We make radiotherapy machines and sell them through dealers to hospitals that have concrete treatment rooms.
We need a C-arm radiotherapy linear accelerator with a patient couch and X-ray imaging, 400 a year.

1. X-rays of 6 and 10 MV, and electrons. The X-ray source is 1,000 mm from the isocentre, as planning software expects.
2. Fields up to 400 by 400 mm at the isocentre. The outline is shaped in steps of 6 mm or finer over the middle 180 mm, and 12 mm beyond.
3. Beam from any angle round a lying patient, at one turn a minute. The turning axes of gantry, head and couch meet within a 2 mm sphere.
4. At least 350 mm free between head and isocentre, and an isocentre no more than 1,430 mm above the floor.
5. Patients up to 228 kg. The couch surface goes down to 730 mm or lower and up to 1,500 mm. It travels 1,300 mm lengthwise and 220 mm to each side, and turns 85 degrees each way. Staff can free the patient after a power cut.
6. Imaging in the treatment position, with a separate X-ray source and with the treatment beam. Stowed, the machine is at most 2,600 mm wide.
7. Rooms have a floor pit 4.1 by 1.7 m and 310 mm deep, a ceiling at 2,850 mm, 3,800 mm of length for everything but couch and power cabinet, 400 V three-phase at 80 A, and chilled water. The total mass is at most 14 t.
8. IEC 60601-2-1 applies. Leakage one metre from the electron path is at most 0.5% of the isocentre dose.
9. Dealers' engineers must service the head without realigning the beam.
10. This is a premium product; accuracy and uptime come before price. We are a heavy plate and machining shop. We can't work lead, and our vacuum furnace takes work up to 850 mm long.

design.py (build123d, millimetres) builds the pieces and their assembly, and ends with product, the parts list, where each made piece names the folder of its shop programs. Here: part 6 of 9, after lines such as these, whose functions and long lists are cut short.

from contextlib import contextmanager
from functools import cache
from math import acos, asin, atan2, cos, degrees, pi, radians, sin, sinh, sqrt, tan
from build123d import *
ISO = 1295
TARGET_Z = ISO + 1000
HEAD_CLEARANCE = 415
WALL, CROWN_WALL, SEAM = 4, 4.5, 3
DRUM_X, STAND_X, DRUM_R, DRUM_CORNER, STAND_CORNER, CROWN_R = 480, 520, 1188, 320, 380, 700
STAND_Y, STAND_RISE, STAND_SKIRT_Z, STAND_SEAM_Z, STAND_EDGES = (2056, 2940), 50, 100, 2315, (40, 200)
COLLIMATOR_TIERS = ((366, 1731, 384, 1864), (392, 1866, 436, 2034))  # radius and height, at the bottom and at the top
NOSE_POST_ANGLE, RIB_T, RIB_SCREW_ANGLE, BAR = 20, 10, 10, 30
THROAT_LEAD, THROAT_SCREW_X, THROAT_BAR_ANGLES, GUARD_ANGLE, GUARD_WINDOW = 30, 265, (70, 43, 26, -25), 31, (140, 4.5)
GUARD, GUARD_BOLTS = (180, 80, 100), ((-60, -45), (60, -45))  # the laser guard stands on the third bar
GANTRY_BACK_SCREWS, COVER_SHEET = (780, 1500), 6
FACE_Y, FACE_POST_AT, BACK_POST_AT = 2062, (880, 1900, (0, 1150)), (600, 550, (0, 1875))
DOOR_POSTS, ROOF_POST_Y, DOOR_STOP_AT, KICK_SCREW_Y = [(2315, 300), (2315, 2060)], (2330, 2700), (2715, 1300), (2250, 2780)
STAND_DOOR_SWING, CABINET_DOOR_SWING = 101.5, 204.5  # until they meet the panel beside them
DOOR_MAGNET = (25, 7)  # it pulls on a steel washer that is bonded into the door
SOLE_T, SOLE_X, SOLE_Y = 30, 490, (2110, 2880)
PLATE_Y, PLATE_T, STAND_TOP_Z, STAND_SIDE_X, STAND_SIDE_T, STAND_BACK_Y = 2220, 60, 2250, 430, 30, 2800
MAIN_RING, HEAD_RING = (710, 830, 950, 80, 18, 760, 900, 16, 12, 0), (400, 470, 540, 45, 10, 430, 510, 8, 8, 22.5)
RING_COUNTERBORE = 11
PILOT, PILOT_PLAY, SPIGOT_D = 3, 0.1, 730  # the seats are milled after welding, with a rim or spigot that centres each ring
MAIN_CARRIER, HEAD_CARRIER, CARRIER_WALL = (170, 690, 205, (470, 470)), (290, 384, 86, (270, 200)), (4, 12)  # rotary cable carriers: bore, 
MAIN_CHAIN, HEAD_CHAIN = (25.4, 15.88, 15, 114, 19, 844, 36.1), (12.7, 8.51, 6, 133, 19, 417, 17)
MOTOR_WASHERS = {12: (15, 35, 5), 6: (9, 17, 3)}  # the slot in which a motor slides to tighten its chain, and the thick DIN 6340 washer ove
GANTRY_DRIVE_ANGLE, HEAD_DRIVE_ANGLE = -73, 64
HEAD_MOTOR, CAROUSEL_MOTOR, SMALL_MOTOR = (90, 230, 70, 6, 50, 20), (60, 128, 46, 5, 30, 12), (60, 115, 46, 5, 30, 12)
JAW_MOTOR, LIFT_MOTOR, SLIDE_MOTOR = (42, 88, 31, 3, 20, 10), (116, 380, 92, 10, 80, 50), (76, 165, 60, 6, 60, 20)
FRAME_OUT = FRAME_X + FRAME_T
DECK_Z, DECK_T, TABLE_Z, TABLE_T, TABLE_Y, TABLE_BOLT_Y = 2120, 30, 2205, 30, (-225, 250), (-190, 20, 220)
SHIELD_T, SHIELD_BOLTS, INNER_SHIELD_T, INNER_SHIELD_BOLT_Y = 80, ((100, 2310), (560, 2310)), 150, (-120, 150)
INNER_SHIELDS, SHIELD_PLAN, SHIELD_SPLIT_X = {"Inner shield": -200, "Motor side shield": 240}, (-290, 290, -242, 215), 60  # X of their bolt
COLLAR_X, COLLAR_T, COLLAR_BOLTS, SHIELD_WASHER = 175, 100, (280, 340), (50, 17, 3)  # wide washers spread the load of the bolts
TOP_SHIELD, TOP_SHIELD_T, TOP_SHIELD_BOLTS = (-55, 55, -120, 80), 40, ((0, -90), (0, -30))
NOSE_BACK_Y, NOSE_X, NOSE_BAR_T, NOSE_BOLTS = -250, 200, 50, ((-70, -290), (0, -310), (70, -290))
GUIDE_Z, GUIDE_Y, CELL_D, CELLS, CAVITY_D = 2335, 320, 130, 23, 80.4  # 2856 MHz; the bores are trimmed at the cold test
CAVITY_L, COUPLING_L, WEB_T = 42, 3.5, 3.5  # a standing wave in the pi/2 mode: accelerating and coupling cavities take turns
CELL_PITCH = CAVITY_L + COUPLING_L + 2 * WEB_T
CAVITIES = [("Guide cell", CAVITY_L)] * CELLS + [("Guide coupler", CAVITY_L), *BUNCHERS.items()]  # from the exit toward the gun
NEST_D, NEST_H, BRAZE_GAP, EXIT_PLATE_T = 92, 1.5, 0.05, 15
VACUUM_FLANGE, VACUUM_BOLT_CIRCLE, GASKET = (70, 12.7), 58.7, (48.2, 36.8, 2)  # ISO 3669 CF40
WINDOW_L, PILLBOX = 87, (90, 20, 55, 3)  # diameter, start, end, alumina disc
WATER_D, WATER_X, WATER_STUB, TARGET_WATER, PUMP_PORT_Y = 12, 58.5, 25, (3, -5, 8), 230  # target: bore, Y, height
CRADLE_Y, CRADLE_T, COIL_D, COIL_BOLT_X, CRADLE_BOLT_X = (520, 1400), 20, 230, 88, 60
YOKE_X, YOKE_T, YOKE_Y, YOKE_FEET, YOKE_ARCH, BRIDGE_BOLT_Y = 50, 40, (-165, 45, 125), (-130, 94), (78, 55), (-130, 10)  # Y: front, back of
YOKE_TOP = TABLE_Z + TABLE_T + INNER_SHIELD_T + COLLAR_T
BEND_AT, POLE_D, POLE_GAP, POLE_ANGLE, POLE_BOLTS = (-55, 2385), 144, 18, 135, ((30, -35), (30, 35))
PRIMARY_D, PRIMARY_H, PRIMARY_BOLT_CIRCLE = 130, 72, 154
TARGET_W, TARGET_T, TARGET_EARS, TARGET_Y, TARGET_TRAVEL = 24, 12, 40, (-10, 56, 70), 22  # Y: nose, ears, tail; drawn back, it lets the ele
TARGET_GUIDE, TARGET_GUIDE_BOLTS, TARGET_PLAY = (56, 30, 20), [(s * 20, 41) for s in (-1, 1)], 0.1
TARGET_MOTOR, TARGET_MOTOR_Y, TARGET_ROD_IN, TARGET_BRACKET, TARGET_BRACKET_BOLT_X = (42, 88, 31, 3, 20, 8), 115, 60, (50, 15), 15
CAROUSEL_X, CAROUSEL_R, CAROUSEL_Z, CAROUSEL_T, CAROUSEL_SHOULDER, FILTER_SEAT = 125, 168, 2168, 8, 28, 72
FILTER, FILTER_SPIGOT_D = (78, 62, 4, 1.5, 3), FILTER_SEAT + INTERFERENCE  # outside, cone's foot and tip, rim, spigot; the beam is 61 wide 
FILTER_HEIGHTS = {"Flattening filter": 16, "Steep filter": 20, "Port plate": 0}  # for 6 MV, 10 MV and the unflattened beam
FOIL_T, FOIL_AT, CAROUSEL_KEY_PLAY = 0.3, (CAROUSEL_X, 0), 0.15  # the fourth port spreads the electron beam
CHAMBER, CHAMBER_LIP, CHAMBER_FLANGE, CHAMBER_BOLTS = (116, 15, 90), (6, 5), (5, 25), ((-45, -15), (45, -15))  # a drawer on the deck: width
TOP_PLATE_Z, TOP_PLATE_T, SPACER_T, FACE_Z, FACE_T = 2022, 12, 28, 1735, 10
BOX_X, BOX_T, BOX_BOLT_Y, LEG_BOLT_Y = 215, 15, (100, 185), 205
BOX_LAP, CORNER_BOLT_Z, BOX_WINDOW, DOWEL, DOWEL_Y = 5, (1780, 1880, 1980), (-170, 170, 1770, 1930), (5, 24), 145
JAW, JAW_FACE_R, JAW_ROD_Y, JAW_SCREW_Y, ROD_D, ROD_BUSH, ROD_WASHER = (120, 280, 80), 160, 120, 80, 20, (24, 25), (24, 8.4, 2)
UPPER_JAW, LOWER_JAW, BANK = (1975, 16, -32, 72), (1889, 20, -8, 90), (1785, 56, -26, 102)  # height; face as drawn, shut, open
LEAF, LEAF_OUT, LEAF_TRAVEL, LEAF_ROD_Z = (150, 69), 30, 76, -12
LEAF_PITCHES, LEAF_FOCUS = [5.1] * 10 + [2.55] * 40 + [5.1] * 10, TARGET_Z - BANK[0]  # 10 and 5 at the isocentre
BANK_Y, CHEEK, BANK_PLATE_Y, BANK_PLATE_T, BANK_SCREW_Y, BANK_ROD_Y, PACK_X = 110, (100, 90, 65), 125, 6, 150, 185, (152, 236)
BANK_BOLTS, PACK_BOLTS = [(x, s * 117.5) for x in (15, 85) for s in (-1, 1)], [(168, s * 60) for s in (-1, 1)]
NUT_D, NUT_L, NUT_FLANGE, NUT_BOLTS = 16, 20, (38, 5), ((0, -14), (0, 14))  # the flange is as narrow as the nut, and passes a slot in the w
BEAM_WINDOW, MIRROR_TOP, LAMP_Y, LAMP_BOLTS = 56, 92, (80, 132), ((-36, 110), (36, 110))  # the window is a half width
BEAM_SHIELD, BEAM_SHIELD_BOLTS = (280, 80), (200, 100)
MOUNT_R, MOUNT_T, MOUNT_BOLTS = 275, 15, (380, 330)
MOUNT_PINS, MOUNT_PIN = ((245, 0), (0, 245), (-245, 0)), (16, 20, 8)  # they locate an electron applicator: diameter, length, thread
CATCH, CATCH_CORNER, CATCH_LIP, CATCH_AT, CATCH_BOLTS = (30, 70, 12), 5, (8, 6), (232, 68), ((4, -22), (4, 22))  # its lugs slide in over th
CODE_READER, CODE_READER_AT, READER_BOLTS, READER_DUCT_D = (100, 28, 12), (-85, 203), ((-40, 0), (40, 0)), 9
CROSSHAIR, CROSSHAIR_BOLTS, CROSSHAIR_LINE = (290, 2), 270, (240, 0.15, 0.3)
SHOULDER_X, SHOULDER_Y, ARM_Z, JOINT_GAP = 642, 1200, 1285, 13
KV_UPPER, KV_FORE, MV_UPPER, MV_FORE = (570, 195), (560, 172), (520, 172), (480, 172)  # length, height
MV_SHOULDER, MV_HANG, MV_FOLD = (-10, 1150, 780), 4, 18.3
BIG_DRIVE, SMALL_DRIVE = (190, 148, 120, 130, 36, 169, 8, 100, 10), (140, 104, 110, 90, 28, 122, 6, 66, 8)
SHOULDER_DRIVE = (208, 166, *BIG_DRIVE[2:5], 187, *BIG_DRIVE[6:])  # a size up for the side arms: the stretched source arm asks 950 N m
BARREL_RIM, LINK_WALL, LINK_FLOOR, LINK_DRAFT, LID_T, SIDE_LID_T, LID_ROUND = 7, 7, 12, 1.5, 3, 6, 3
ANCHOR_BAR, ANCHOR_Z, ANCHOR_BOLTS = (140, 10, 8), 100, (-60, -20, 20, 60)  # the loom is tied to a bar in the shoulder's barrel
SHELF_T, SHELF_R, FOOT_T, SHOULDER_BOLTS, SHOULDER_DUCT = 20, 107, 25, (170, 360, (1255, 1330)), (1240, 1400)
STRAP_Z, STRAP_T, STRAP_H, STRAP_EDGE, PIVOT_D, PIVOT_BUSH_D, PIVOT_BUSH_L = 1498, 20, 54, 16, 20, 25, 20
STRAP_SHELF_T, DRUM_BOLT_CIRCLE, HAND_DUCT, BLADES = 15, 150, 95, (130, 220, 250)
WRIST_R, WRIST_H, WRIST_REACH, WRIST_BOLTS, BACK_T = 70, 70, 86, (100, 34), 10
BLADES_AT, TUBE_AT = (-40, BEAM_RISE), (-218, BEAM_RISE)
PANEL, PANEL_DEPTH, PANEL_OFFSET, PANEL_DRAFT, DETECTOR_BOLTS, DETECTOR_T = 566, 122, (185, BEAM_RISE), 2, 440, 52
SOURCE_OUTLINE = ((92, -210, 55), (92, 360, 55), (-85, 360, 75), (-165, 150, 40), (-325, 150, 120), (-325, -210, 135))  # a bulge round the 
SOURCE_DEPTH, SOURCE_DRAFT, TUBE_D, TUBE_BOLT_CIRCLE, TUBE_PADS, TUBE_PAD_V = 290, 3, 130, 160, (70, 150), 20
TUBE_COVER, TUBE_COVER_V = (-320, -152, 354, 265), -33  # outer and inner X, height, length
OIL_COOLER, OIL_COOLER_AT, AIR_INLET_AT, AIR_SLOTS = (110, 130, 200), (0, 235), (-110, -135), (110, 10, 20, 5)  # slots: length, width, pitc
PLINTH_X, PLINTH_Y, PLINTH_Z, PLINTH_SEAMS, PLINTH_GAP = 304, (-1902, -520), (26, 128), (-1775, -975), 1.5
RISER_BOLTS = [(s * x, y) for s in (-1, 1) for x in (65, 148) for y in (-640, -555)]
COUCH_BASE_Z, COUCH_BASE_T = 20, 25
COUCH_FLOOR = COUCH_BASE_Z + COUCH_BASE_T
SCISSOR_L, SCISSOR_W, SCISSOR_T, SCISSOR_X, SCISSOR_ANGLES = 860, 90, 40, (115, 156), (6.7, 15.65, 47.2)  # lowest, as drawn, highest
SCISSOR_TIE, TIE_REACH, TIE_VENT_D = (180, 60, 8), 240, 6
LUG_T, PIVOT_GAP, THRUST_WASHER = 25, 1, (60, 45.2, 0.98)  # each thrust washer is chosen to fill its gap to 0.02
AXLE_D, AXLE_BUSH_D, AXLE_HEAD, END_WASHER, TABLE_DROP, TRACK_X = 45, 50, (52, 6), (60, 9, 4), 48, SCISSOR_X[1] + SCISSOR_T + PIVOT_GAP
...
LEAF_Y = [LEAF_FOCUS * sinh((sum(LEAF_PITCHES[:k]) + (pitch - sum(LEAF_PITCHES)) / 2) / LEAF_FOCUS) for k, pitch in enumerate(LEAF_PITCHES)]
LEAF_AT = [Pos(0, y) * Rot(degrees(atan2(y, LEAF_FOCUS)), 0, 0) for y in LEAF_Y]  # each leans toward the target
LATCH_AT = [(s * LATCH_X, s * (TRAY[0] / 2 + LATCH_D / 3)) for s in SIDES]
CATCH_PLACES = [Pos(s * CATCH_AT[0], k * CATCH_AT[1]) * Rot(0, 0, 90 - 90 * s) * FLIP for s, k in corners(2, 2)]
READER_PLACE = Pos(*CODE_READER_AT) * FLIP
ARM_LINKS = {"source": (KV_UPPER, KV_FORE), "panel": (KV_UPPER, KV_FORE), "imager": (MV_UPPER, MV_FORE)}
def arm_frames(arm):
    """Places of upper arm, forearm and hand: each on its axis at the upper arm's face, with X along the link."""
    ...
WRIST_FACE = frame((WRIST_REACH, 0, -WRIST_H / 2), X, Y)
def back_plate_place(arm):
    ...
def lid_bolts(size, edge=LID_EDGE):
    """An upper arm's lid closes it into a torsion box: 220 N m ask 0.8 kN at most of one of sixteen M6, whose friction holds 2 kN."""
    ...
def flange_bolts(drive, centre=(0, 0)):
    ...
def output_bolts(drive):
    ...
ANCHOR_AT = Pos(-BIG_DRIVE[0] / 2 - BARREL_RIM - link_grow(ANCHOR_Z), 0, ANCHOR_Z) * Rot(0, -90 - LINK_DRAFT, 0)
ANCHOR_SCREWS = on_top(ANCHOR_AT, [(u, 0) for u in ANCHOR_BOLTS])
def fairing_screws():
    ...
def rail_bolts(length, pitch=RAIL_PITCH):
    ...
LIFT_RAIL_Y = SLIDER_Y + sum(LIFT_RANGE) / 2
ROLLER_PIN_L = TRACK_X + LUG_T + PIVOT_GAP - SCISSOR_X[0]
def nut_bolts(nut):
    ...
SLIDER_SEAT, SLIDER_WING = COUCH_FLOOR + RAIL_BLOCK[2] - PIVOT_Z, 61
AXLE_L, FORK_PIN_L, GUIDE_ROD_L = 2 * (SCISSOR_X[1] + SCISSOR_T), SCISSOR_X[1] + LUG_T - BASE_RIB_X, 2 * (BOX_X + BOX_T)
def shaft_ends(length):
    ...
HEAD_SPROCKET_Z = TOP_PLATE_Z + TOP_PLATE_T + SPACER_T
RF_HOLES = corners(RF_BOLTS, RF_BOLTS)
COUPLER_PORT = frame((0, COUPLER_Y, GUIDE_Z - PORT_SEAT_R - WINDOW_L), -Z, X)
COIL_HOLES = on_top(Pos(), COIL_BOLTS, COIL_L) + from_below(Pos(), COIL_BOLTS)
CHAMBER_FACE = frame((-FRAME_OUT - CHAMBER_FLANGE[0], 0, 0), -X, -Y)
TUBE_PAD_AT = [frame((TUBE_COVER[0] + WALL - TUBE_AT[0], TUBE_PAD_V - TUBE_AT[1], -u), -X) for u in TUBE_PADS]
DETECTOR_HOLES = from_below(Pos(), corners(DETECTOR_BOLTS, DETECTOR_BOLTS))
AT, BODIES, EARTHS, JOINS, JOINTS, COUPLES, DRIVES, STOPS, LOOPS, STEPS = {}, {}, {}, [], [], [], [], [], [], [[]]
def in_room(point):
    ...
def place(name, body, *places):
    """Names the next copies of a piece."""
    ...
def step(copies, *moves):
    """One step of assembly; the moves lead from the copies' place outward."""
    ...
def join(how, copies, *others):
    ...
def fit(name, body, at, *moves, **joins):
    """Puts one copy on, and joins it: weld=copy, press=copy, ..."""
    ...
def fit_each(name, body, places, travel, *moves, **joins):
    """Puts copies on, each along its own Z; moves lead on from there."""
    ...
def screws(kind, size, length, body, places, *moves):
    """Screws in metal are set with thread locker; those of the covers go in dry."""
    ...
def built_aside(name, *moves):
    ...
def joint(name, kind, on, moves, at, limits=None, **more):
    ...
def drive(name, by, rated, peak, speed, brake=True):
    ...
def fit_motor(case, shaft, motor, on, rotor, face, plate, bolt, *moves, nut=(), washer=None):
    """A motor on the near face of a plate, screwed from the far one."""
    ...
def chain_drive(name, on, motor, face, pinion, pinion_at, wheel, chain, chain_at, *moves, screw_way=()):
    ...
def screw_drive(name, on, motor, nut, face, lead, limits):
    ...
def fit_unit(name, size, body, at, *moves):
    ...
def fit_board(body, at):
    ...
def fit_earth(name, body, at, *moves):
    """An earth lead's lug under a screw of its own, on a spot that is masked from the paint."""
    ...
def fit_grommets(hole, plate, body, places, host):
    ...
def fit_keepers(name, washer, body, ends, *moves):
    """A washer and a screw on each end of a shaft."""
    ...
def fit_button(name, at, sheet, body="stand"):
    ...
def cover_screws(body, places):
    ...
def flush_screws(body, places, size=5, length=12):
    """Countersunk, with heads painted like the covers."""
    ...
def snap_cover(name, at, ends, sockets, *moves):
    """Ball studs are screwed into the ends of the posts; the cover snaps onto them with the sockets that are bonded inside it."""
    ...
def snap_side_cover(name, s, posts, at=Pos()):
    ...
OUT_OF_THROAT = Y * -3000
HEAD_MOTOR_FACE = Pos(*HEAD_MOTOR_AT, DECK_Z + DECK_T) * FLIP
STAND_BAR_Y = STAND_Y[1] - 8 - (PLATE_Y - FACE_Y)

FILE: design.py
def lay_bank(name, at):
    """A carriage with its sixty leaves, each in its own pair of grooves and on its own motor."""
    half, side = CHEEK[2] / 2, Plane(at).y_dir
    leaves = [f"{name} leaf {k + 1}" for k in range(len(LEAF_Y))]
    pack = place("Leaf motor pack", name, at)
    nuts = [place("Leaf nut", body, at * lane * Pos(LEAF[0] - LEAF_OUT, 0, LEAF_ROD_Z))[0] for body, lane in zip(leaves, LEAF_AT)]
    step(pack + nuts)
    for k, (body, nut, lane, y, pitch) in enumerate(zip(leaves, nuts, LEAF_AT, LEAF_Y, LEAF_PITCHES)):
        seat = at * lane * Pos(-LEAF_OUT, 0, 0) * facing(0)
        fit("Wide leaf" if pitch > 3 else "Narrow leaf", body, seat, Plane(at * lane).y_dir * (pitch / 2 + 1.5), side * (BANK_Y - y + 30))
        STEPS[-1][-1]["aside"] = {later: list(Plane(at).x_dir * 20) for later in nuts[k + 1:]}  # run back along their screws
        joint(body, "slide", name, body, at * frame((CHEEK[0] / 2, y, 0), X), (LEAF_OUT - LEAF_TRAVEL, LEAF_OUT))
        drive(body, pack + [nut], 20, 35, 13, brake=False)
    STOPS.extend({"joint": body, "at": end, "between": [nut, *pack]} for body, nut in zip(leaves, nuts) for end in (LEAF_OUT - LEAF_TRAVEL, LEAF_OUT))
    for s, turn in ((1, Pos()), (-1, FLIP)):
        cheek = fit("Bank cheek", name, at * turn, side * s * 40)
        fit_bushes(name, cheek, at, CHEEK[0], [s * BANK_ROD_Y])
    fit("Lower bank plate", name, at * level(-half) * FLIP, Z * -20)
    fit("Upper bank plate", name, at * level(half), Z * 20)
    screws("Sunk", 5, 16, name, from_below(at, BANK_BOLTS + PACK_BOLTS, -half - BANK_PLATE_T) + on_top(at, BANK_BOLTS + PACK_BOLTS, half + BANK_PLATE_T))


def fit_bushes(body, host, at, length, rods):
    ends = [at * frame((x, y, 0), s * X) for y in rods for s, x in zip(SIDES, (ROD_BUSH[1] + 1, length - ROD_BUSH[1]))]
    fit_each("Rod bush", body, ends, 30, press=host)


FIELD_AXES = [(f"{kind} {k + 1}", sizes, turn + 180 * k) for kind, sizes, turn in (("upper jaw", UPPER_JAW, 90), ("lower jaw", LOWER_JAW, 0), ("bank", BANK, 0)) for k in range(2)]
ROUND_FIELD = {f"bank {bank} leaf {k + 1}": round(sqrt(LEAF_OUT ** 2 - y ** 2)) for bank in (1, 2) for k, y in enumerate(LEAF_Y) if abs(y) < LEAF_OUT}


def field_motor_face(sizes, turn):
    return Rot(0, 0, turn) * frame((BOX_X + BOX_T, BANK_SCREW_Y if sizes is BANK else JAW_SCREW_Y, sizes[0]), -X, Y)

def lay_collimator():
    body, top = "collimator", level(TOP_PLATE_Z + TOP_PLATE_T)
    seat = level(DECK_Z + PILOT) * FLIP
    turner = fit_motor("Head motor", "Head motor shaft", HEAD_MOTOR, "gantry", "collimator pinion", HEAD_MOTOR_FACE, DECK_T, 40, Z * 350, washer="Small washer")
    with built_aside("collimator", Z * -150):
        fit("Collimator top plate", body, level(TOP_PLATE_Z))
        fit("Field lamp", body, top, Z * 50)
        screws("Cap", 5, 12, body, on_top(top, LAMP_BOLTS, 5))
        fit("Beam shield", body, top, Z * 120)
        screws("Sunk", 8, 25, body, from_below(level(TOP_PLATE_Z), corners(*BEAM_SHIELD_BOLTS)))
        step(place("Head carrier", "gantry", level(DECK_Z) * FLIP) + place("Head carrier rotor", body, level(DECK_Z) * FLIP), Z * 120)
        screws("Cap", 6, 20, body, from_below(level(TOP_PLATE_Z), carrier_bolts(HEAD_CARRIER)))
        walls = [fit("Short wall" if turn % 180 else "Deep wall", body, Rot(0, 0, turn) * beside(BOX_X), Z * -300) for turn in (0, 180, 90, 270)]
        screws("Button", 8, 30, body, [seat for turn in (0, 180) for seat in on_top(Rot(0, 0, turn) * beside(BOX_X), CORNER_BOLTS, BOX_T)])
        for wall, points in zip(walls, (WALL_DOWELS[2:], WALL_DOWELS[:2])):
            fit_each("Dowel", body, on_top(top, points, -DOWEL[1]), 30, press=wall)
        screws("Button", 8, 25, body, on_top(top, WALL_BOLTS))
        for first, second in zip(FIELD_AXES[::2], FIELD_AXES[1::2]):
            for name, sizes, turn in (first, second):
                at = Rot(0, 0, turn) * Pos(sizes[1], 0, sizes[0])
                with built_aside(name, Z * -300):
                    if sizes is BANK:
                        lay_bank(name, at)
                    else:
                        fit_bushes(name, fit("Jaw", name, at), at, JAW[0], (-JAW_ROD_Y, JAW_ROD_Y))
            for s in SIDES:
                rod = Rot(0, 0, turn) * frame((-BOX_X - BOX_T, s * (BANK_ROD_Y if sizes is BANK else JAW_ROD_Y), sizes[0]), X)
                fit("Guide rod", body, rod, axis_of(rod) * 480)
                fit_keepers("Rod washer", ROD_WASHER, body, [rod * end for end in shaft_ends(GUIDE_ROD_L)])
            for (name, sizes, turn), other in ((first, second), (second, first)):
                face, length = field_motor_face(sizes, turn), CHEEK[0] if sizes is BANK else JAW[0]
                nut = place("Jaw nut", name, face * level(BOX_X + BOX_T - length - sizes[1]))
                motor = fit_motor("Jaw motor", name[:-2].capitalize() + " screw", JAW_MOTOR, body, name + " screw", face, BOX_T, 20, axis_of(face) * -200, nut=nut)
                screws("Cap", 4, 16, name, from_below(AT["Jaw nut"][-1], NUT_BOLTS, -NUT_FLANGE[1]), Plane(face).x_dir * 14, Z * -300)
                limits = [end - sizes[1] for end in sizes[2:]]
                joint(name, "slide", body, name, Rot(0, 0, turn) * frame((sizes[1], 0, sizes[0]), X), limits, **({} if sizes is LOWER_JAW else {"after": {other[0]: limits[1]}}))
                screw_drive(name, body, motor, nut[0], face, 2, limits)
                drive(name, motor, 850, 1200, 6 if sizes is BANK else 10)
        for turn in (90, 270):
            fit_board(body, Rot(0, 0, turn) * beside(BOX_X + BOX_T) * Pos(*HEAD_BOARD_AT))
        fit("Collimator face plate", body, level(FACE_Z), Z * -50)
        screws("Sunk", 6, 20, body, from_below(level(FACE_Z), LEG_BOLTS))
        fit("Crosshair window", body, level(FACE_Z - CROSSHAIR[1]), Z * -20)
        screws("Button", 4, 12, body, from_below(level(FACE_Z - CROSSHAIR[1]), corners(CROSSHAIR_BOLTS, CROSSHAIR_BOLTS)))
        fit_each("Tier post", body, from_below(level(TOP_PLATE_Z), TIER_POSTS), 20)
        screws("Button", 8, 25, body, on_top(top, TIER_POSTS))
        fit("Collimator spacer", body, top, Z * 100)
        wheel = fit("Head sprocket", body, level(HEAD_SPROCKET_Z), Z * 100)
        step(place("Head outer ring", "gantry", seat) + place("Head inner ring", body, seat), Z * 100)
        screws("Cap", 8, 80, body, from_below(seat, inner_bolts(HEAD_RING), HEAD_RING[4] + RING_COUNTERBORE))
    deck = level(DECK_Z + DECK_T)
    screws("Cap", 8, 50, "gantry", on_top(deck, outer_bolts(HEAD_RING)))
    screws("Cap", 6, 40, "gantry", on_top(deck, carrier_bolts(HEAD_CARRIER)))
    joint("collimator", "hinge", "gantry", body, level(DECK_Z), (-175, 175))
    pinion_at = Pos(*HEAD_MOTOR_AT, HEAD_SPROCKET_Z + HEAD_CHAIN[2]) * FLIP
    chain_drive("collimator", "gantry", turner, HEAD_MOTOR_FACE, "Head pinion", pinion_at, wheel, "Head chain", level(HEAD_SPROCKET_Z) * Rot(0, 0, HEAD_DRIVE_ANGLE), Z * -27.5, Y * 100)
    drive("collimator", turner, 300, 600, 15)


CAROUSEL_MOTOR_FACE = Pos(CAROUSEL_X, 0, TABLE_Z + TABLE_T) * FLIP


def lay_guide():
    """Furnace brazed with its window, closed with copper gaskets, baked and pinched off; no rubber seals its vacuum."""
    body, at, stack = "gantry", GUIDE_START, [("Vacuum flange", EXIT_FACE), ("Exit plate", GUIDE_START * level(-EXIT_PLATE_T))]
    for kind, depth in CAVITIES:
        stack += [(kind, at), ("Coupling cell", at * level(depth + WEB_T))]
        at = at * level(depth + CELL_PITCH - CAVITY_L)
    stack += [("Anode cell", at), ("Vacuum flange", GUN_FACE)]
    cells, middle = [], len(stack) // 2
    for name, half in (("front", stack[:middle]), ("rear", stack[middle:])):
        with built_aside(f"guide {name} half", Y * 20):
            for k, (kind, at) in enumerate(half):
                cells.append(fit(kind, body, at, Y * 20, braze=cells[-1:] if k else []))
            if name == "rear":
                fit("RF window", body, COUPLER_PORT * level(-WINDOW_L), Z * -30, braze="Guide coupler-1")
    join("weld", [cells[middle]], cells[middle - 1])  # the furnace takes half a guide; the halves nest and are seal-welded under argon
    for s in SIDES:
        fit("Water tube", body, frame((s * WATER_X, WATER_Y[0], GUIDE_Z), Y), s * X * 30, solder=cells[2:-1:2])
    fit("Guide cradle", body, facing(CRADLE_Y[1], GUIDE_Z), Y * -1160)
    coil = GUIDE_START * level(CRADLE_Y[0] - GUIDE_Y)
    fit("Focus coil", body, coil, Y * -1160)
    fit("Guide cradle", body, facing(CRADLE_Y[0], GUIDE_Z), Y * -280)
    screws("Cap", 8, 35, body, [coil * at * level(CRADLE_T) for at in COIL_HOLES])
    screws("Set", 8, 25, body, [Pos(0, y - CRADLE_T / 2, GUIDE_Z + CELL_D / 2 + 25) for y in CRADLE_Y])
    for name, at, face in (("Electron gun", GUN_FACE, GUN_FACE), ("Bend chamber", Pos(), EXIT_FACE)):
        fit_each("Copper gasket", body, [face * level(-GASKET[2] / 2)], 30)
        fit(name, body, at, axis_of(face) * 30)
        for s in SIDES:
            screws("Cap", 6, 25, body, [at for at in on_top(face, VACUUM_BOLTS, VACUUM_FLANGE[1]) if s * at.position.X > 0], s * X * 300)


def lay_target():
    seat = level(TARGET_Z - TARGET_T)
    with built_aside("target drive", Z * 100):
        fit("Target bracket", "gantry", TARGET_MOTOR_FACE)
        motor = fit_motor("Target actuator", "Target rod", TARGET_MOTOR, "gantry", "target", TARGET_MOTOR_FACE, TARGET_BRACKET[1], 20, Y * 80)
        slide = fit("Target", "target", seat, Y * -20)
    screws("Cap", 6, 40, "gantry", from_below(level(TABLE_Z), TARGET_BRACKET_BOLTS))
    guide = fit("Target guide", "gantry", seat, Z * 50)
    screws("Cap", 6, 30, "gantry", on_top(seat, TARGET_GUIDE_BOLTS, TARGET_GUIDE[2]))
    joint("target", "slide", "gantry", "target", TARGET_MOTOR_FACE * FLIP, (0, TARGET_TRAVEL))
    STOPS.extend({"joint": "target", "at": end, "between": copies} for end, copies in ((0, [slide, guide]), (TARGET_TRAVEL, motor[::-1])))
    drive("target", motor, 100, 200, 20, brake=False)


def lay_beam_line():
    body, deck, table = "gantry", level(DECK_Z + DECK_T), level(TABLE_Z + TABLE_T)
    fit_each("Chamber guide", body, CHAMBER_GUIDE_AT, 300)
    screws("Cap", 5, 20, body, CHAMBER_GUIDE_SCREWS)
    with built_aside("bend magnet", Z * 300):
        fit("Magnet table", body, level(TABLE_Z))
        fit("Primary collimator", body, table, Z * 50)
        screws("Cap", 8, 25, body, on_top(table, bolt_circle(PRIMARY_BOLT_CIRCLE, 2, 90), 12))
        lay_target()
        motor = fit_motor("Carousel motor", "Carousel motor shaft", CAROUSEL_MOTOR, body, "carousel", CAROUSEL_MOTOR_FACE, TABLE_T, 40, Z * 350)
        for s, at, pole in zip(SIDES, pair(YOKE_X, YOKE_T), POLE_AT):
            coil = frame(pole.position, -s * X, Y)
            with built_aside("right yoke" if s > 0 else "left yoke", Z * 300):
                fit("Magnet yoke", body, at)
                fit_each("Magnet pole", body, [pole], 20)
                screws("Cap", 8, 55, body, from_below(pole, POLE_BOLTS, -YOKE_T))
                fit_each("Magnet coil", body, [coil], 50)
                screws("Cap", 6, 50, body, from_below(coil, BEND_COIL_BOLTS, -YOKE_T))
            screws("Cap", 10, 50, body, from_below(level(TABLE_Z), [(s * (YOKE_X + YOKE_T / 2), y) for y in YOKE_FEET]))
        hub = Pos(CAROUSEL_X, 0, CAROUSEL_Z)
        with built_aside("carousel", Z * -40):
            disc = fit("Carousel", "carousel", hub)
            for name, at in zip(FILTER_HEIGHTS, on_top(hub, FILTER_AT, CAROUSEL_T)):
                fit(name, "carousel", at, Z * 20, press=disc)
            seat = hub * Pos(*FOIL_AT, CAROUSEL_T)
            with built_aside("foil", Z * 20):
                fit("Scattering foil", "carousel", seat * level(FILTER[3]), Z * 20, solder=fit("Foil holder", "carousel", seat, press=disc))
        fit("Small washer", "carousel", hub * FLIP, Z * -10)
        screws("Cap", 6, 20, "carousel", [hub * FLIP * level(MOTOR_WASHERS[6][2])])
    joint("carousel", "hinge", body, "carousel", hub, (-180, 180))
    drive("carousel", motor, 8, 16, 30)
    for s, at in zip(SIDES, pair(FRAME_OUT, SHIELD_T)):
        screws("Cap", 12, 60, body, [frame((s * FRAME_OUT, y, TABLE_Z + TABLE_T / 2), s * X) for y in TABLE_BOLT_Y])
        fit("Side shield", body, at, s * X * 200)
        screws("Cap", 16, 110, body, [frame((s * (FRAME_OUT + SHIELD_T), *p), s * X) for p in SHIELD_BOLTS])
    for at in ION_PUMP_AT:
        fit_unit("Ion pump", ION_PUMP, body, deck * Pos(*at))
    fit_unit("Gun driver", SUPPLY, body, deck * Pos(*GUN_DRIVER_AT))
    with built_aside("accelerator", Z * 10, Y * 15, Z * 400):
        lay_guide()
    screws("Cap", 8, 50, body, from_below(level(DECK_Z), [(s * CRADLE_BOLT_X, y - CRADLE_T / 2) for s in SIDES for y in CRADLE_Y]), Z * -500, OUT_OF_THROAT)
    screws("Cap", 6, 20, body, on_top(COUPLER_PORT, RF_HOLES, 12), Z * -650, OUT_OF_THROAT)


def fit_shield(name, at, thickness, bolts, length):
    fit(name, "gantry", at, Z * 320)
    fit_each("Shield washer", "gantry", on_top(at, bolts, thickness), 10)
    screws("Cap", 16, length, "gantry", on_top(at, bolts, thickness + SHIELD_WASHER[2]))


def lay_shields():
    """What comes off for service, with guide and magnet left in place."""
    body, deck, table, bridge = "gantry", level(DECK_Z + DECK_T), level(TABLE_Z + TABLE_T), level(YOKE_TOP + TABLE_T)
    fit_shield("Nose shield", deck * level(NOSE_BAR_T), INNER_SHIELD_T, NOSE_BOLTS, 180)
    for name in INNER_SHIELDS:
        fit_shield(name, table, INNER_SHIELD_T, shield_bolts(name), 180)
    fit_shield("Shield collar", table * level(INNER_SHIELD_T), COLLAR_T, corners(*COLLAR_BOLTS), 280)
    fit("Magnet bridge", body, level(YOKE_TOP), Z * 50)
    screws("Cap", 10, 50, body, on_top(bridge, BRIDGE_BOLTS))
    fit("Top shield", body, bridge, Z * 50)
    screws("Sunk", 10, 60, body, on_top(bridge, TOP_SHIELD_BOLTS, TOP_SHIELD_T))
    fit("Ion chamber", body, deck, X * -600)
    screws("Cap", 5, 20, body, on_top(deck * CHAMBER_FACE, CHAMBER_BOLTS))


SIDE_SHOULDERS, ACTUATOR_CASES = ("source shoulder", "panel shoulder"), {}
ACTUATORS = {"Shoulder actuator": (SHOULDER_DRIVE, 1000, 2500), "Arm actuator": (BIG_DRIVE, 780, 1950), "Wrist actuator": (SMALL_DRIVE, 245, 610)}  # rated and peak N m


def fit_actuator(name, case_body, output_body, case_at, output_at, limits, *moves):
    """Its output face lies on Z = 0 of both places, its case above."""
    wrist = name.endswith("wrist")
    kind = "Wrist actuator" if wrist else "Shoulder actuator" if name in SIDE_SHOULDERS else "Arm actuator"
    sizes, rated, peak = ACTUATORS[kind]
    ACTUATOR_CASES[name] = case_at, sizes
    parts = place(kind, case_body, case_at) + place(kind + " output", output_body, output_at)
    step(parts, axis_of(case_at) * -(sizes[2] + 10), *moves)
    screws("Sunk", sizes[6], 20, case_body, from_below(case_at, flange_bolts(sizes), 3), *moves)
    arm = name.split()[0]
    first = [f"{arm} shoulder", f"{arm} elbow"] if wrist else [f"{arm} elbow"] * (name in SIDE_SHOULDERS)
    unfolded = {"after": {axis: IMAGING_POSE[axis] for axis in first}} if first else {}
    joint(name, "hinge", case_body, output_body, output_at * FLIP if name.endswith("elbow") else output_at, limits, **unfolded)
    drive(name, parts, rated, peak, 12)


# Shoulder, elbow and wrist from the stowed pose
ARM_RANGES = {"source": ((0, 135), (-135, 0), (-26, 45)), "panel": ((-135, 0), (0, 135), (-180, 0)), "imager": ((-86, 0), (0, 155), (-170, 0))}
IMAGING_ANGLES = {"source": (119, -95, -24), "panel": (-126, 106, -160), "imager": (-66, 146, -170)}
IMAGING_POSE = {f"{arm} {axis}": angle for arm, angles in IMAGING_ANGLES.items() for axis, angle in zip(("shoulder", "elbow", "wrist"), angles)}


def lay_upper_arm(arm):
    (upper, fore, _), size = arm_frames(arm), ARM_LINKS[arm][0]
    fit("Imager upper arm" if arm == "imager" else "Side upper arm", f"{arm} upper arm", upper * FLIP)
    if arm != "imager":
        anchor = upper * FLIP * ANCHOR_AT * level(-LINK_WALL - ANCHOR_BAR[2] - 0.13)
        fit("Cable anchor", f"{arm} upper arm", anchor, axis_of(anchor) * -10, Z * -200)
        cover_screws(f"{arm} upper arm", [upper * FLIP * at for at in ANCHOR_SCREWS])
    gap = level(JOINT_GAP) * FLIP
    fit_actuator(f"{arm} elbow", f"{arm} upper arm", f"{arm} forearm", upper * Pos(size[0], 0) * gap, fore * gap, ARM_RANGES[arm][1])


def close_upper_arm(arm, *moves):
    at, size, body = arm_frames(arm)[0] * FLIP, ARM_LINKS[arm][0], f"{arm} upper arm"
    screws("Cap", 10, 30, body, on_top(at, output_bolts(BIG_DRIVE), LINK_FLOOR))
    fit("Imager upper lid" if arm == "imager" else "Side upper lid", body, at * level(size[1]), axis_of(at) * 20, *moves)
    if arm == "imager":
        screws("Button", 6, 16, body, on_top(at, lid_bolts(size), size[1] + LID_T), *moves)
    else:
        flush_screws(body, on_top(at, lid_bolts(size), size[1] + SIDE_LID_T), 6, 20)


def lay_hand(arm):
    body, back = f"{arm} hand", back_plate_place(arm)
    out = axis_of(back)
    fit("Wrist block", body, arm_frames(arm)[2])
    plate = fit("Source back plate" if arm == "source" else "Panel back plate", body, back, out * 20)
    screws("Sunk", 8, 25, body, on_top(arm_frames(arm)[2] * WRIST_FACE, corners(*WRIST_BOLTS), BACK_T))
    if arm != "source":
        fit("KV detector" if arm == "panel" else "MV detector", body, back * level(BACK_T), out * 20)
        screws("Cap", 6, 20, body, [back * at for at in DETECTOR_HOLES])
        fit(f"{arm.capitalize()} cover", body, back if arm == "panel" else Pos(), out * 150)
        screws("Button", 4, 12, body, [back * at for at in panel_screws(rim_size(0, PANEL_DRAFT) / 2)])
        return
    fit_grommets(HAND_DUCT_D, BACK_T, body, on_top(back, [(0, -HAND_DUCT)], BACK_T), plate)
    tube = back * Pos(*TUBE_AT)
    fit("Imaging tube", body, tube, out * 260)
    screws("Cap", 8, 20, body, on_top(tube, bolt_circle(TUBE_BOLT_CIRCLE, 4, 45), BACK_T + 10))
    fit_unit("Blade collimator", BLADES, body, back * Pos(*BLADES_AT, BACK_T))
    fit_unit("Oil cooler", OIL_COOLER, body, back * Pos(*OIL_COOLER_AT, BACK_T))
    shell = fit("Source cover", body, back, out * 300)
    screws("Button", 4, 12, body, [back * at for at in source_screws(rim_size(0, SOURCE_DRAFT) / 2)])
    window_at = back * Pos(SOURCE_OUTLINE[0][0], (SOURCE_OUTLINE[0][1] + SOURCE_OUTLINE[1][1]) / 2) * Rot(0, 90 - SOURCE_DRAFT, 0) * Pos(-130, 0)
    fit("Source window", body, window_at, axis_of(window_at) * 20, glue=shell)
    tail = back * frame((TUBE_COVER[1], TUBE_COVER_V, 0), -X, -Z)
    fit("Tube cover", body, tail, axis_of(tail) * 200)
    cover_screws(body, [tube * at * level(WALL) for at in TUBE_PAD_AT])


def lay_forearm(arm):
    (_, fore, hand), size, body = arm_frames(arm), ARM_LINKS[arm][1], f"{arm} forearm"
    at, up = fore * level(JOINT_GAP), axis_of(fore)
    with built_aside(body, up * 450):
        fit("Imager forearm" if arm == "imager" else "Side forearm", body, at)
        fit_actuator(f"{arm} wrist", body, f"{arm} hand", fore * Pos(size[0], 0), hand, ARM_RANGES[arm][2])
    screws("Cap", 10, 30, body, on_top(at, output_bolts(BIG_DRIVE), LINK_FLOOR))
    rim = at * level(size[1])
    if arm == "source":
        with built_aside("elbow drum", up * 50):
            fit("Source forearm lid", body, rim)
            fit("Elbow drum", body, rim * level(SIDE_LID_T), up * 20)
            screws("Button", 6, 16, body, from_below(rim, bolt_circle(DRUM_BOLT_CIRCLE, 4, 45)))
    else:
        fit(f"{arm.capitalize()} forearm lid", body, rim, up * 50)
    if arm == "imager":
        screws("Button", 4, 12, body, on_top(rim, lid_bolts(size), LID_T))
    else:
        flush_screws(body, on_top(rim, lid_bolts(size), SIDE_LID_T), 4, 16)
    with built_aside(f"{arm} hand", up * -600):
        lay_hand(arm)
    screws("Cap", 8, 90, f"{arm} hand", from_below(hand, output_bolts(SMALL_DRIVE), -WRIST_H))


def lay_imager_arm():
    fit_actuator("imager shoulder", "gantry", "imager upper arm", frame(MV_SHOULDER, X, Y), arm_frames("imager")[0], ARM_RANGES["imager"][0], X * -10, OUT_OF_THROAT)
    with built_aside("imager arm", X * -6, Y * -600):
        lay_upper_arm("imager")
        lay_forearm("imager")
    close_upper_arm("imager", Z * 720, OUT_OF_THROAT)


def lay_strap():
    body, root = "source strap", arm_frames("source")[0] * level(STRAP_Z - ARM_Z)
    tip = root * Pos(KV_UPPER[0], 0)
    with built_aside(body, Z * 40, X * -30, Z * 300):
        strap = fit("Strap", body, root)
        fit_each("Pivot bush", body, [root, tip], 30, press=strap)
    for at, carrier, host in ((root, "gantry", "Strap shelf-1"), (tip, "source forearm", "Elbow drum-1")):
        fit("Strap pin", carrier, at * level(STRAP_T + 0.3), Z * 100, press=host)
    fit("Strap fairing", body, root, Z * 40, X * -30, Z * 300)
    flush_screws(body, [root * at for at in fairing_screws()])
    joint(body, "hinge", "gantry", body, root)
    LOOPS.append({"between": [body, "source forearm"], "at": in_room(tip.position), "axis": list(Z)})


def fit_cap(name, s, way):
    fit(name, "gantry", Pos(), s * X * 30, way * Z * 100, s * X * 300)
    flush_screws("gantry", [on_side(s, at) for at in cap_screws(way)])


def lay_side_arm(arm, s):
    turn = Pos() if s > 0 else level(CAP_MID) * Rot(0, 180, 0) * level(-CAP_MID)
    with built_aside(f"{arm} shoulder", s * X * 250):
        foot = fit("Shoulder foot", "gantry", pair(FRAME_OUT, FOOT_T)[s > 0])
        shelf = fit("Shoulder shelf", "gantry", turn * level(CAP_MID - SHELF_T / 2), s * X * 50, weld=foot)
        rib = fit("Shoulder rib", "gantry", frame((s * (FRAME_OUT + FOOT_T), 1305 + s * SHELF_T / 2, CAP_MID + SHELF_T / 2), -s * Y, s * X), Z * 50, weld=[foot, shelf])
        for way in SIDES:
            fit_each("Cap post", "gantry", [on_side(s, at) for at in cap_posts(way)], 50, weld=shelf)
        if arm == "source":
            fit("Strap shelf", "gantry", level(STRAP_Z - 1 - STRAP_SHELF_T), X * -50, weld=[foot, rib])
    screws("Cap", 16, 60, "gantry", [frame((s * (FRAME_OUT + FOOT_T), *p), s * X) for p in corners(*SHOULDER_BOLTS)], Y * -30, s * X * 600)
    fit_actuator(f"{arm} shoulder", "gantry", f"{arm} upper arm", Pos(s * SHOULDER_X, SHOULDER_Y, ARM_Z), arm_frames(arm)[0], ARM_RANGES[arm][0], Z * -20, s * X * 300)
    if arm == "source":
        fit("Shoulder band", "gantry", Pos(), X * -300)
        flush_screws("gantry", [on_side(s, at) for at in BAND_SCREWS])
    else:
        fit_cap("Tall shoulder cap", s, 1)
    with built_aside(f"{arm} upper arm", Z * -40, s * X * 400):
        lay_upper_arm(arm)
    close_upper_arm(arm)
    fit_cap(f"Lower {arm} cap", s, -1)
    lay_forearm(arm)
    if arm == "source":
        lay_strap()
        fit_cap("Shoulder cap", s, 1)

def lay_gantry_covers():
    body = "gantry"
    for name, places in (("Crown rib", CROWN_RIB_AT + BELLY_RIB_AT), ("Throat bar", THROAT_BAR_AT)):
        for at in places:
            fit(name, body, at, Plane(at).y_dir * 105)
    screws("Cap", 5, 50, body, RIB_SCREWS)
    fit("Crown cover", body, Pos(), Z * 200)
    fit("Belly cover", body, Pos(), Z * -80)
    cover_screws(body, [rib * at for rib in CROWN_RIB_AT + BELLY_RIB_AT for at in rib_holes(CROWN_R)])
    snap_cover("Nose cover", Pos(), [at * level(nose_post_length()) for at in NOSE_POSTS], [nose_socket(at) for at in NOSE_POSTS], Y * -500)
    bar = THROAT_BAR_AT[2]
    fit("Laser guard", body, bar, Plane(bar).y_dir * 105, X * 1200)
    screws("Cap", 5, 20, body, on_top(bar, GUARD_BOLTS, RIB_T), Plane(bar).y_dir * 105, X * 1200)
    fit("Throat panel", body, Pos(), Y * -47, X * 1200)
    fit("Upper throat panel", body, Pos(), Z * -3, X * 1200)
    flush_screws(body, [on_throat(a, s * THROAT_SCREW_X) for a in THROAT_BAR_ANGLES for s in SIDES])
    for s, hand in zip(SIDES, ("Left", "Right")):
        for shell, way in (("upper", 1), ("lower", -1)):
            copy = snap_side_cover(f"{hand} {shell} shell", s, shell_posts(shell))
            snap_side_cover(f"{hand} {shell} corner", s, drum_posts("corner", [way]))
        fit("Override button", body, on_side(s, FOOT_BUTTON * level(-0.04)), Y * -20, glue=copy)
        snap_side_cover("Drum side", s, drum_posts("side"), pair(DRUM_X - WALL, WALL)[s > 0])
    body = "collimator"
    fit("Upper collimator cover", body, Pos(), Z * -330)
    cover_screws(body, from_below(level(COLLIMATOR_TIERS[1][1]), TIER_POSTS))
    fit("Lower collimator cover", body, Pos(), Z * -160)
    mount = level(COLLIMATOR_TIERS[0][1] - MOUNT_T)
    fit("Accessory mount", body, mount, Z * -30)
    fit_each("Tray latch", body, on_top(mount, LATCH_AT), -20)
    for s in SIDES:
        fit("Tray rail", body, Pos(s * MOUNT_BOLTS[0] / 2, 0, ISO + HEAD_CLEARANCE) * Rot(0, 0, 90 - 90 * s), Z * -30)
    screws("Sunk", 6, 35, body, from_below(level(ISO + HEAD_CLEARANCE), corners(*MOUNT_BOLTS)))
    fit_each("Locating pin", body, from_below(mount, MOUNT_PINS), 20)
    fit_each("Applicator catch", body, [mount * at for at in CATCH_PLACES], 20)
    fit_each("Code reader", body, [mount * READER_PLACE], 20)
    screws("Sunk", 6, 20, body, [seat for at in CATCH_PLACES for seat in on_top(mount * at, CATCH_BOLTS, CATCH[2])] + on_top(mount * READER_PLACE, READER_BOLTS, CODE_READER[2]))


def door_joint(door, axis, swing, shut, opened):
    joint(door, "hinge", "stand", door, axis, (0, swing), holds_by="hand")
    STOPS.extend({"joint": door, "at": end, "between": copies} for end, copies in ((0, shut), (swing, opened)))


def hang_stand_door(name, s):
    """It swings about its rear edge; two magnets keep it shut."""
    door, turn = name.lower(), Pos() if s > 0 else Rot(0, 180, 0)
    hinges = [Pos(on_side(s, at).position) * turn for at in STAND_CORNERS]
    for at in hinges:
        halves = place("Stand hinge leaf", door, at) + place("Stand hinge", "stand", at)
        step(halves, Y * 50)
        join("weld", halves[1:], f"Stand side plate-{1 + (s > 0)}")
    seats = [frame((s * (STAND_X - WALL), *p), -s * X) for p in DOOR_POSTS]
    magnets = fit_each("Door magnet", "stand", [at * level(ROD_WASHER[2] + DOOR_MAGNET[1]) * FLIP for at in seats], 20)
    with built_aside(door, s * X * 250):
        strikes = fit_each("Rod washer", door, seats, 10, glue=fit(name, door, Pos()))
        fit_button("Stop button", frame((s * STAND_X, *DOOR_STOP_AT), s * X), WALL, door)
    flush_screws(door, [hinge * at for hinge in hinges for at in hinge_screws()])
    door_joint(door, hinges[0] * STAND_KNUCKLE, STAND_DOOR_SWING, [strikes[0], magnets[0]], [f"{name}-1", "Stand back-1"])


def lay_stand_covers():
    back = facing(STAND_BAR_Y + PLATE_Y - FACE_Y + COVER_SHEET)
    for s, hand, at in zip(SIDES, ("Left", "Right"), pair(SOLE_X, WALL)):
        fit("Kick plate", "stand", at, s * X * 50)
        cover_screws("stand", [frame((s * (SOLE_X + WALL), y, SOLE_T / 2), s * X) for y in KICK_SCREW_Y])
        hang_stand_door(f"{hand} stand door", s)
    fit("Stand roof", "stand", Pos(), Z * 250)
    fit("Stand back", "stand", back, Y * 50)
    cover_screws("stand", [Pos(0, y, ISO + STAND_RISE + DRUM_R) for y in ROOF_POST_Y] + from_below(back, corners(*BACK_POST_AT)))


def fit_rail(name, length, body, at, slider, places, push=100):
    """The blocks are pushed along for the screws that lie under them."""
    blocks = place("Rail block", slider, *places)
    step(place(name, body, at) + blocks, Z * 120)
    seats = on_top(at, [(0, v) for v in rail_bolts(length)], RAIL_SEAT)
    for covered in (False, True):
        screws("Cap", 6, 20, body, [seat for seat in seats if covered == any((seat.position - p.position).length < 0.6 * RAIL_BLOCK[1] for p in places)])
    STEPS[-1][-1]["aside"] = {copy: list(Plane(at).y_dir * push) for copy in blocks}


def pivot(column, row):
    """A node of the scissors: column 0 lies at the fixed end, row 0 on the base."""
    return PIVOT_Y - column * SPAN, PIVOT_Z + row * RISE


LIFT_MOTOR_FACE, SLIDER_AT = facing(LIFT_WALL_Y, PIVOT_Z), facing(SLIDER_Y + SLIDER_T / 2, PIVOT_Z)
TABLE_FORK_X = TRACK_X + LUG_T - FORK_PIN_L
SCISSORS = {"lower": (((0, 0), (1, 1)), ((1, 0), (0, 1))), "upper": (((1, 2), (0, 1)), ((1, 1), (0, 2)))}  # the ends of the inner and the outer links


def node_ends(node, x=AXLE_L / 2):
    return [frame((s * x, *pivot(*node)), s * X) for s in SIDES]


def fit_thrust_washers(body, node, x, *moves):
    step(place("Thrust washer", body, *node_ends(node, x)), *moves)


def fit_axle(body, node):
    """One axle runs through the links of both sides."""
    fit_thrust_washers(body, node, SCISSOR_X[0] + SCISSOR_T, Y * (-100 if node[0] else 100))
    fit("Scissor axle", body, beside(-AXLE_L / 2) * Pos(*pivot(*node)), X * (AXLE_L + 20))
    fit_keepers("End washer", END_WASHER, body, node_ends(node))


def link_place(start, end):
    (y0, z0), (y1, z1) = pivot(*start), pivot(*end)
    return Pos((y0 + y1) / 2, (z0 + z1) / 2) * Rot(0, 0, degrees(atan2(z1 - z0, y1 - y0)))


def lay_scissors(tier, *moves):
    """A welded inner frame, and two outer links pressed onto the axle that runs through it. The lower frame leaves room for the lift's motor."""
    inner, outer = (f"{tier} {kind} frame" for kind in ("inner", "outer"))
    inner_at, outer_at = (link_place(*ends) for ends in SCISSORS[tier])
    middle, faces = (0.5, 0.5 + (tier == "upper")), pair(SCISSOR_X[0], SCISSOR_T)
    with built_aside(f"{tier} scissors", *moves):
        links = [fit("Inner scissor link", inner, faces[0] * inner_at)]
        ties = [fit("Scissor tie", inner, beside(-SCISSOR_X[0]) * inner_at * Pos(s * TIE_REACH, 0), X * 30, weld=links[0]) for s in SIDES[tier == "lower":]]
        links.append(fit("Inner scissor link", inner, faces[1] * inner_at, X * 30, weld=ties))
        for s, at, host in zip(SIDES, faces, links):
            fit("Link bush", inner, at * inner_at, s * X * 45, press=host)
        axle = fit("Scissor axle", outer, beside(-AXLE_L / 2) * outer_at, X * (AXLE_L + 20))
        fit_each("Thrust washer", outer, node_ends(middle, SCISSOR_X[0] + SCISSOR_T), 45)
        if tier == "lower":
            fit("Lift slider", "lift slider", SLIDER_AT, Y * -100)
            fit_each("Thrust washer", "lift slider", node_ends((1, 0), SCISSOR_X[0] + SCISSOR_T), 45)
        for s, at in zip(SIDES, pair(SCISSOR_X[1], SCISSOR_T)):
            link_copy = fit("Outer scissor link", outer, at * outer_at, s * X * 45, press=axle)
            fit_each("Link bush", outer, on_top(at * outer_at, [(k * SCISSOR_L / 2, 0) for k in SIDES]), s * 45, press=link_copy)
        fit_keepers("End washer", END_WASHER, outer, node_ends(middle))
        if tier == "lower":
            fit_keepers("End washer", END_WASHER, "lift slider", node_ends((1, 0)))
    return links


def lay_lift():
    body, floor = "turntable", level(COUCH_FLOOR)
    with built_aside("couch base", Z * 50):
        base = fit("Couch base", body, level(COUCH_BASE_Z))
        wall = fit("Lift wall", body, LIFT_MOTOR_FACE, Z * 50, weld=base)
        for at in pair(SIDE_RIB_X, SIDE_RIB_T):
            fit("Side rib", body, floor * at, Z * 50, weld=base)
        for s, at in zip(SIDES, pair(BASE_RIB_X, LUG_T)):
            fit("Scissor bush", body, at * Pos(*pivot(0, 0)), s * X * -30, press=fit("Base rib", body, floor * at, Z * 150, weld=[base, wall]))
        for s, at in zip(SIDES, pair(SCISSOR_X[1], LUG_T)):
            fit("Scissor bush", body, at * Pos(*pivot(0, 0)), s * X * 30, press=fit("Base lug", body, at * Pos(*pivot(0, 0)), Z * 50, weld=base))
    screws("Cap", 20, 60, body, on_top(floor, RISER_BOLTS))
    fit_earth("couch", body, floor * Pos(*COUCH_EARTH_AT))
    for s in SIDES:
        fit_rail("Lift rail", LIFT_RAIL, body, floor * Pos(s * LIFT_RAIL_X, LIFT_RAIL_Y), "lift slider", [floor * Pos(s * LIFT_RAIL_X, SLIDER_Y)])
    nut = place("Lift nut", "lift slider", SLIDER_AT * FLIP)
    motor = fit_motor("Lift motor", "Lift screw", LIFT_MOTOR, body, "couch lift screw", LIFT_MOTOR_FACE, LIFT_WALL_T, 65, Y * 5, Z * 200, nut=nut)
    lay_scissors("lower", Y * -130, Z * 400)
    screws("Cap", 6, 70, "lift slider", [p for s in SIDES for p in on_top(floor, corners(BLOCK_BOLTS, BLOCK_BOLTS, (s * LIFT_RAIL_X, SLIDER_Y)), RAIL_BLOCK[2] + SLIDER_WING)])
    for s, way in corners(2, 2):  # class 12.9: 14 kN each, of 56 kN proof load
        screws("Cap", 10, 35, "lift slider", on_top(SLIDER_AT * FLIP, [p for p in nut_bolts(LIFT_NUT) if s * p[0] > 0 < way * p[1]], LIFT_NUT[6]), s * X * 40, Z * (110 + 30 * way), Y * -300)
    joint("couch lift", "slide", body, "lift slider", SLIDER_AT * FLIP, LIFT_RANGE)
    screw_drive("couch lift", body, motor, nut[0], LIFT_MOTOR_FACE, 10, LIFT_RANGE)
    drive("couch lift", motor, 130000, 180000, 8)
    for x in SCISSOR_X:
        fit_thrust_washers("lower inner frame", (0, 0), x - PIVOT_GAP, Z * 100)
    for at in node_ends((0, 0), BASE_RIB_X):
        fit_each("Fork pin", "lower inner frame", [at], 170)
        fit_keepers("End washer", END_WASHER, "lower inner frame", [at * end for end in shaft_ends(FORK_PIN_L)], Z * 100)
    upper = lay_scissors("upper", Z * 400)
    fit_axle("lower inner frame", (1, 1))
    fit_axle("upper inner frame", (0, 1))
    seat = level(PLINTH_Z[0])
    covers = (("Plinth", seat), ("Plinth end", seat), ("Plinth side", seat), ("Plinth side", seat * Pos(0, sum(PLINTH_SEAMS)) * Rot(0, 0, 180)))
    plinth = [fit(name, body, at, Z * 650) for name, at in covers]
    cover_screws(body, plinth_screws(0.05))
    fit("Bellows", body, level(PLINTH_Z[1]), Z * 550, glue=plinth)  # at both ends by self-adhesive hook-and-loop tape, which opens for service
    with built_aside("lift table", Z * 120):
        table = fit("Lift table", "lift table", level(LIFT_TABLE_Z))
        for at in pair(TABLE_FORK_X, LUG_T) + pair(TRACK_X, LUG_T):
            fit("Table lug", "lift table", at * Pos(*pivot(0, 2)) * Rot(0, 0, 180), Z * -50, weld=table)
        for at in pair(TRACK_X, LUG_T):
            fit("Roller track", "lift table", at * Pos(*pivot(1, 2)), Z * -50, weld=table)
        fit_grommets(COUCH_DUCT_D, DECK_PLATE_T, "lift table", [Pos(*TABLE_DUCT_AT, LIFT_TABLE_Z + DECK_PLATE_T)], table)
        fit_each("Track roller", "upper inner frame", node_ends((1, 2), TRACK_X + LUG_T - ROLLER_L), ROLLER_L + 5)
    for at, host in zip(node_ends((1, 2), SCISSOR_X[0]), upper):
        fit_each("Scissor pin", "upper inner frame", [at * FLIP], ROLLER_PIN_L + 5, press=host)
    fit_each("Thrust washer", "upper inner frame", node_ends((1, 2), TRACK_X + LUG_T), 10, Z * 17.5, Y * -400)
    fit_keepers("End washer", END_WASHER, "upper inner frame", node_ends((1, 2), SCISSOR_X[0] + ROLLER_PIN_L), Z * 17.5, Y * -400)
    for x in (SCISSOR_X[1], TRACK_X):
        fit_thrust_washers("lift table", (0, 2), x - PIVOT_GAP, Z * 17.5, Y * 400)
    for at in node_ends((0, 2), TABLE_FORK_X):
        fit_each("Fork pin", "lift table", [at], -FORK_PIN_L - 5)
        fit_keepers("End washer", END_WASHER, "lift table", [at * end for end in shaft_ends(FORK_PIN_L)], Z * 17.5, Y * 400)
    hinges = (("turntable", "lower inner frame", (0, 0)), ("lift slider", "lower outer frame", (1, 0)), ("lower outer frame", "upper inner frame", (0, 1)), ("lower inner frame", "upper outer frame", (1, 1)), ("upper outer frame", "lift table", (0, 2)))
    for on, moves, node in hinges:
        joint(moves, "hinge", on, moves, frame((0, *pivot(*node)), X))
    LOOPS.extend({"between": [f"{tier} inner frame", f"{tier} outer frame"], "at": in_room((0, *pivot(0.5, row))), "axis": list(X)} for tier, row in (("lower", 0.5), ("upper", 1.5)))
    LOOPS.append({"type": "slot", "between": ["lift table", "upper inner frame"], "at": in_room((0, *pivot(1, 2))), "axis": list(X), "along": list(Y)})


TREATMENT_LIFT = 62  # of the screw: it brings the top to just under the isocentre
SADDLE_TOP = level(SADDLE_Z + DECK_PLATE_T)
CROSS_MOTOR_FACE = SADDLE_TOP * Pos(*PINION_AT) * FLIP
SLIDE_MOTOR_FACE = facing(LONG_WALL_Y) * Pos(*LONG_SCREW_AT)


def lay_slides():
    body = "couch top"
    for s in SIDES:
        seat = Pos(s * SLIDE_BEAM_X, 0, SLIDE_Z + RAIL_PAD_SEAT)
        fit_rail("Long rail", LONG_RAIL, "saddle", seat * Pos(0, sum(SLIDE_Y) / 2), body, on_top(seat, [(0, y) for y in LONG_BLOCK_Y]), 240)
    bracket_at = facing(LONG_NUT_Y) * Pos(*LONG_SCREW_AT)
    fit("Nut bracket", body, bracket_at, Z * 120)
    nut = place("Slide nut", body, bracket_at * FLIP)
    motor = fit_motor("Slide motor", "Slide screw", SLIDE_MOTOR, "saddle", "couch lengthwise screw", SLIDE_MOTOR_FACE, DECK_PLATE_T, 25, Y * 1750, nut=nut)
    screws("Cap", 5, 20, body, on_top(bracket_at * FLIP, nut_bolts(SLIDE_NUT), SLIDE_NUT[6]))
    joint("couch lengthwise", "slide", "saddle", body, frame((0, LONG_NUT_Y, CARRIAGE_Z), Y), (0, LONG_TRAVEL), after={"couch lift": TREATMENT_LIFT})
    screw_drive("couch lengthwise", "saddle", motor, nut[0], SLIDE_MOTOR_FACE, 20, (0, LONG_TRAVEL))
    drive("couch lengthwise", motor, 800, 1600, 80)
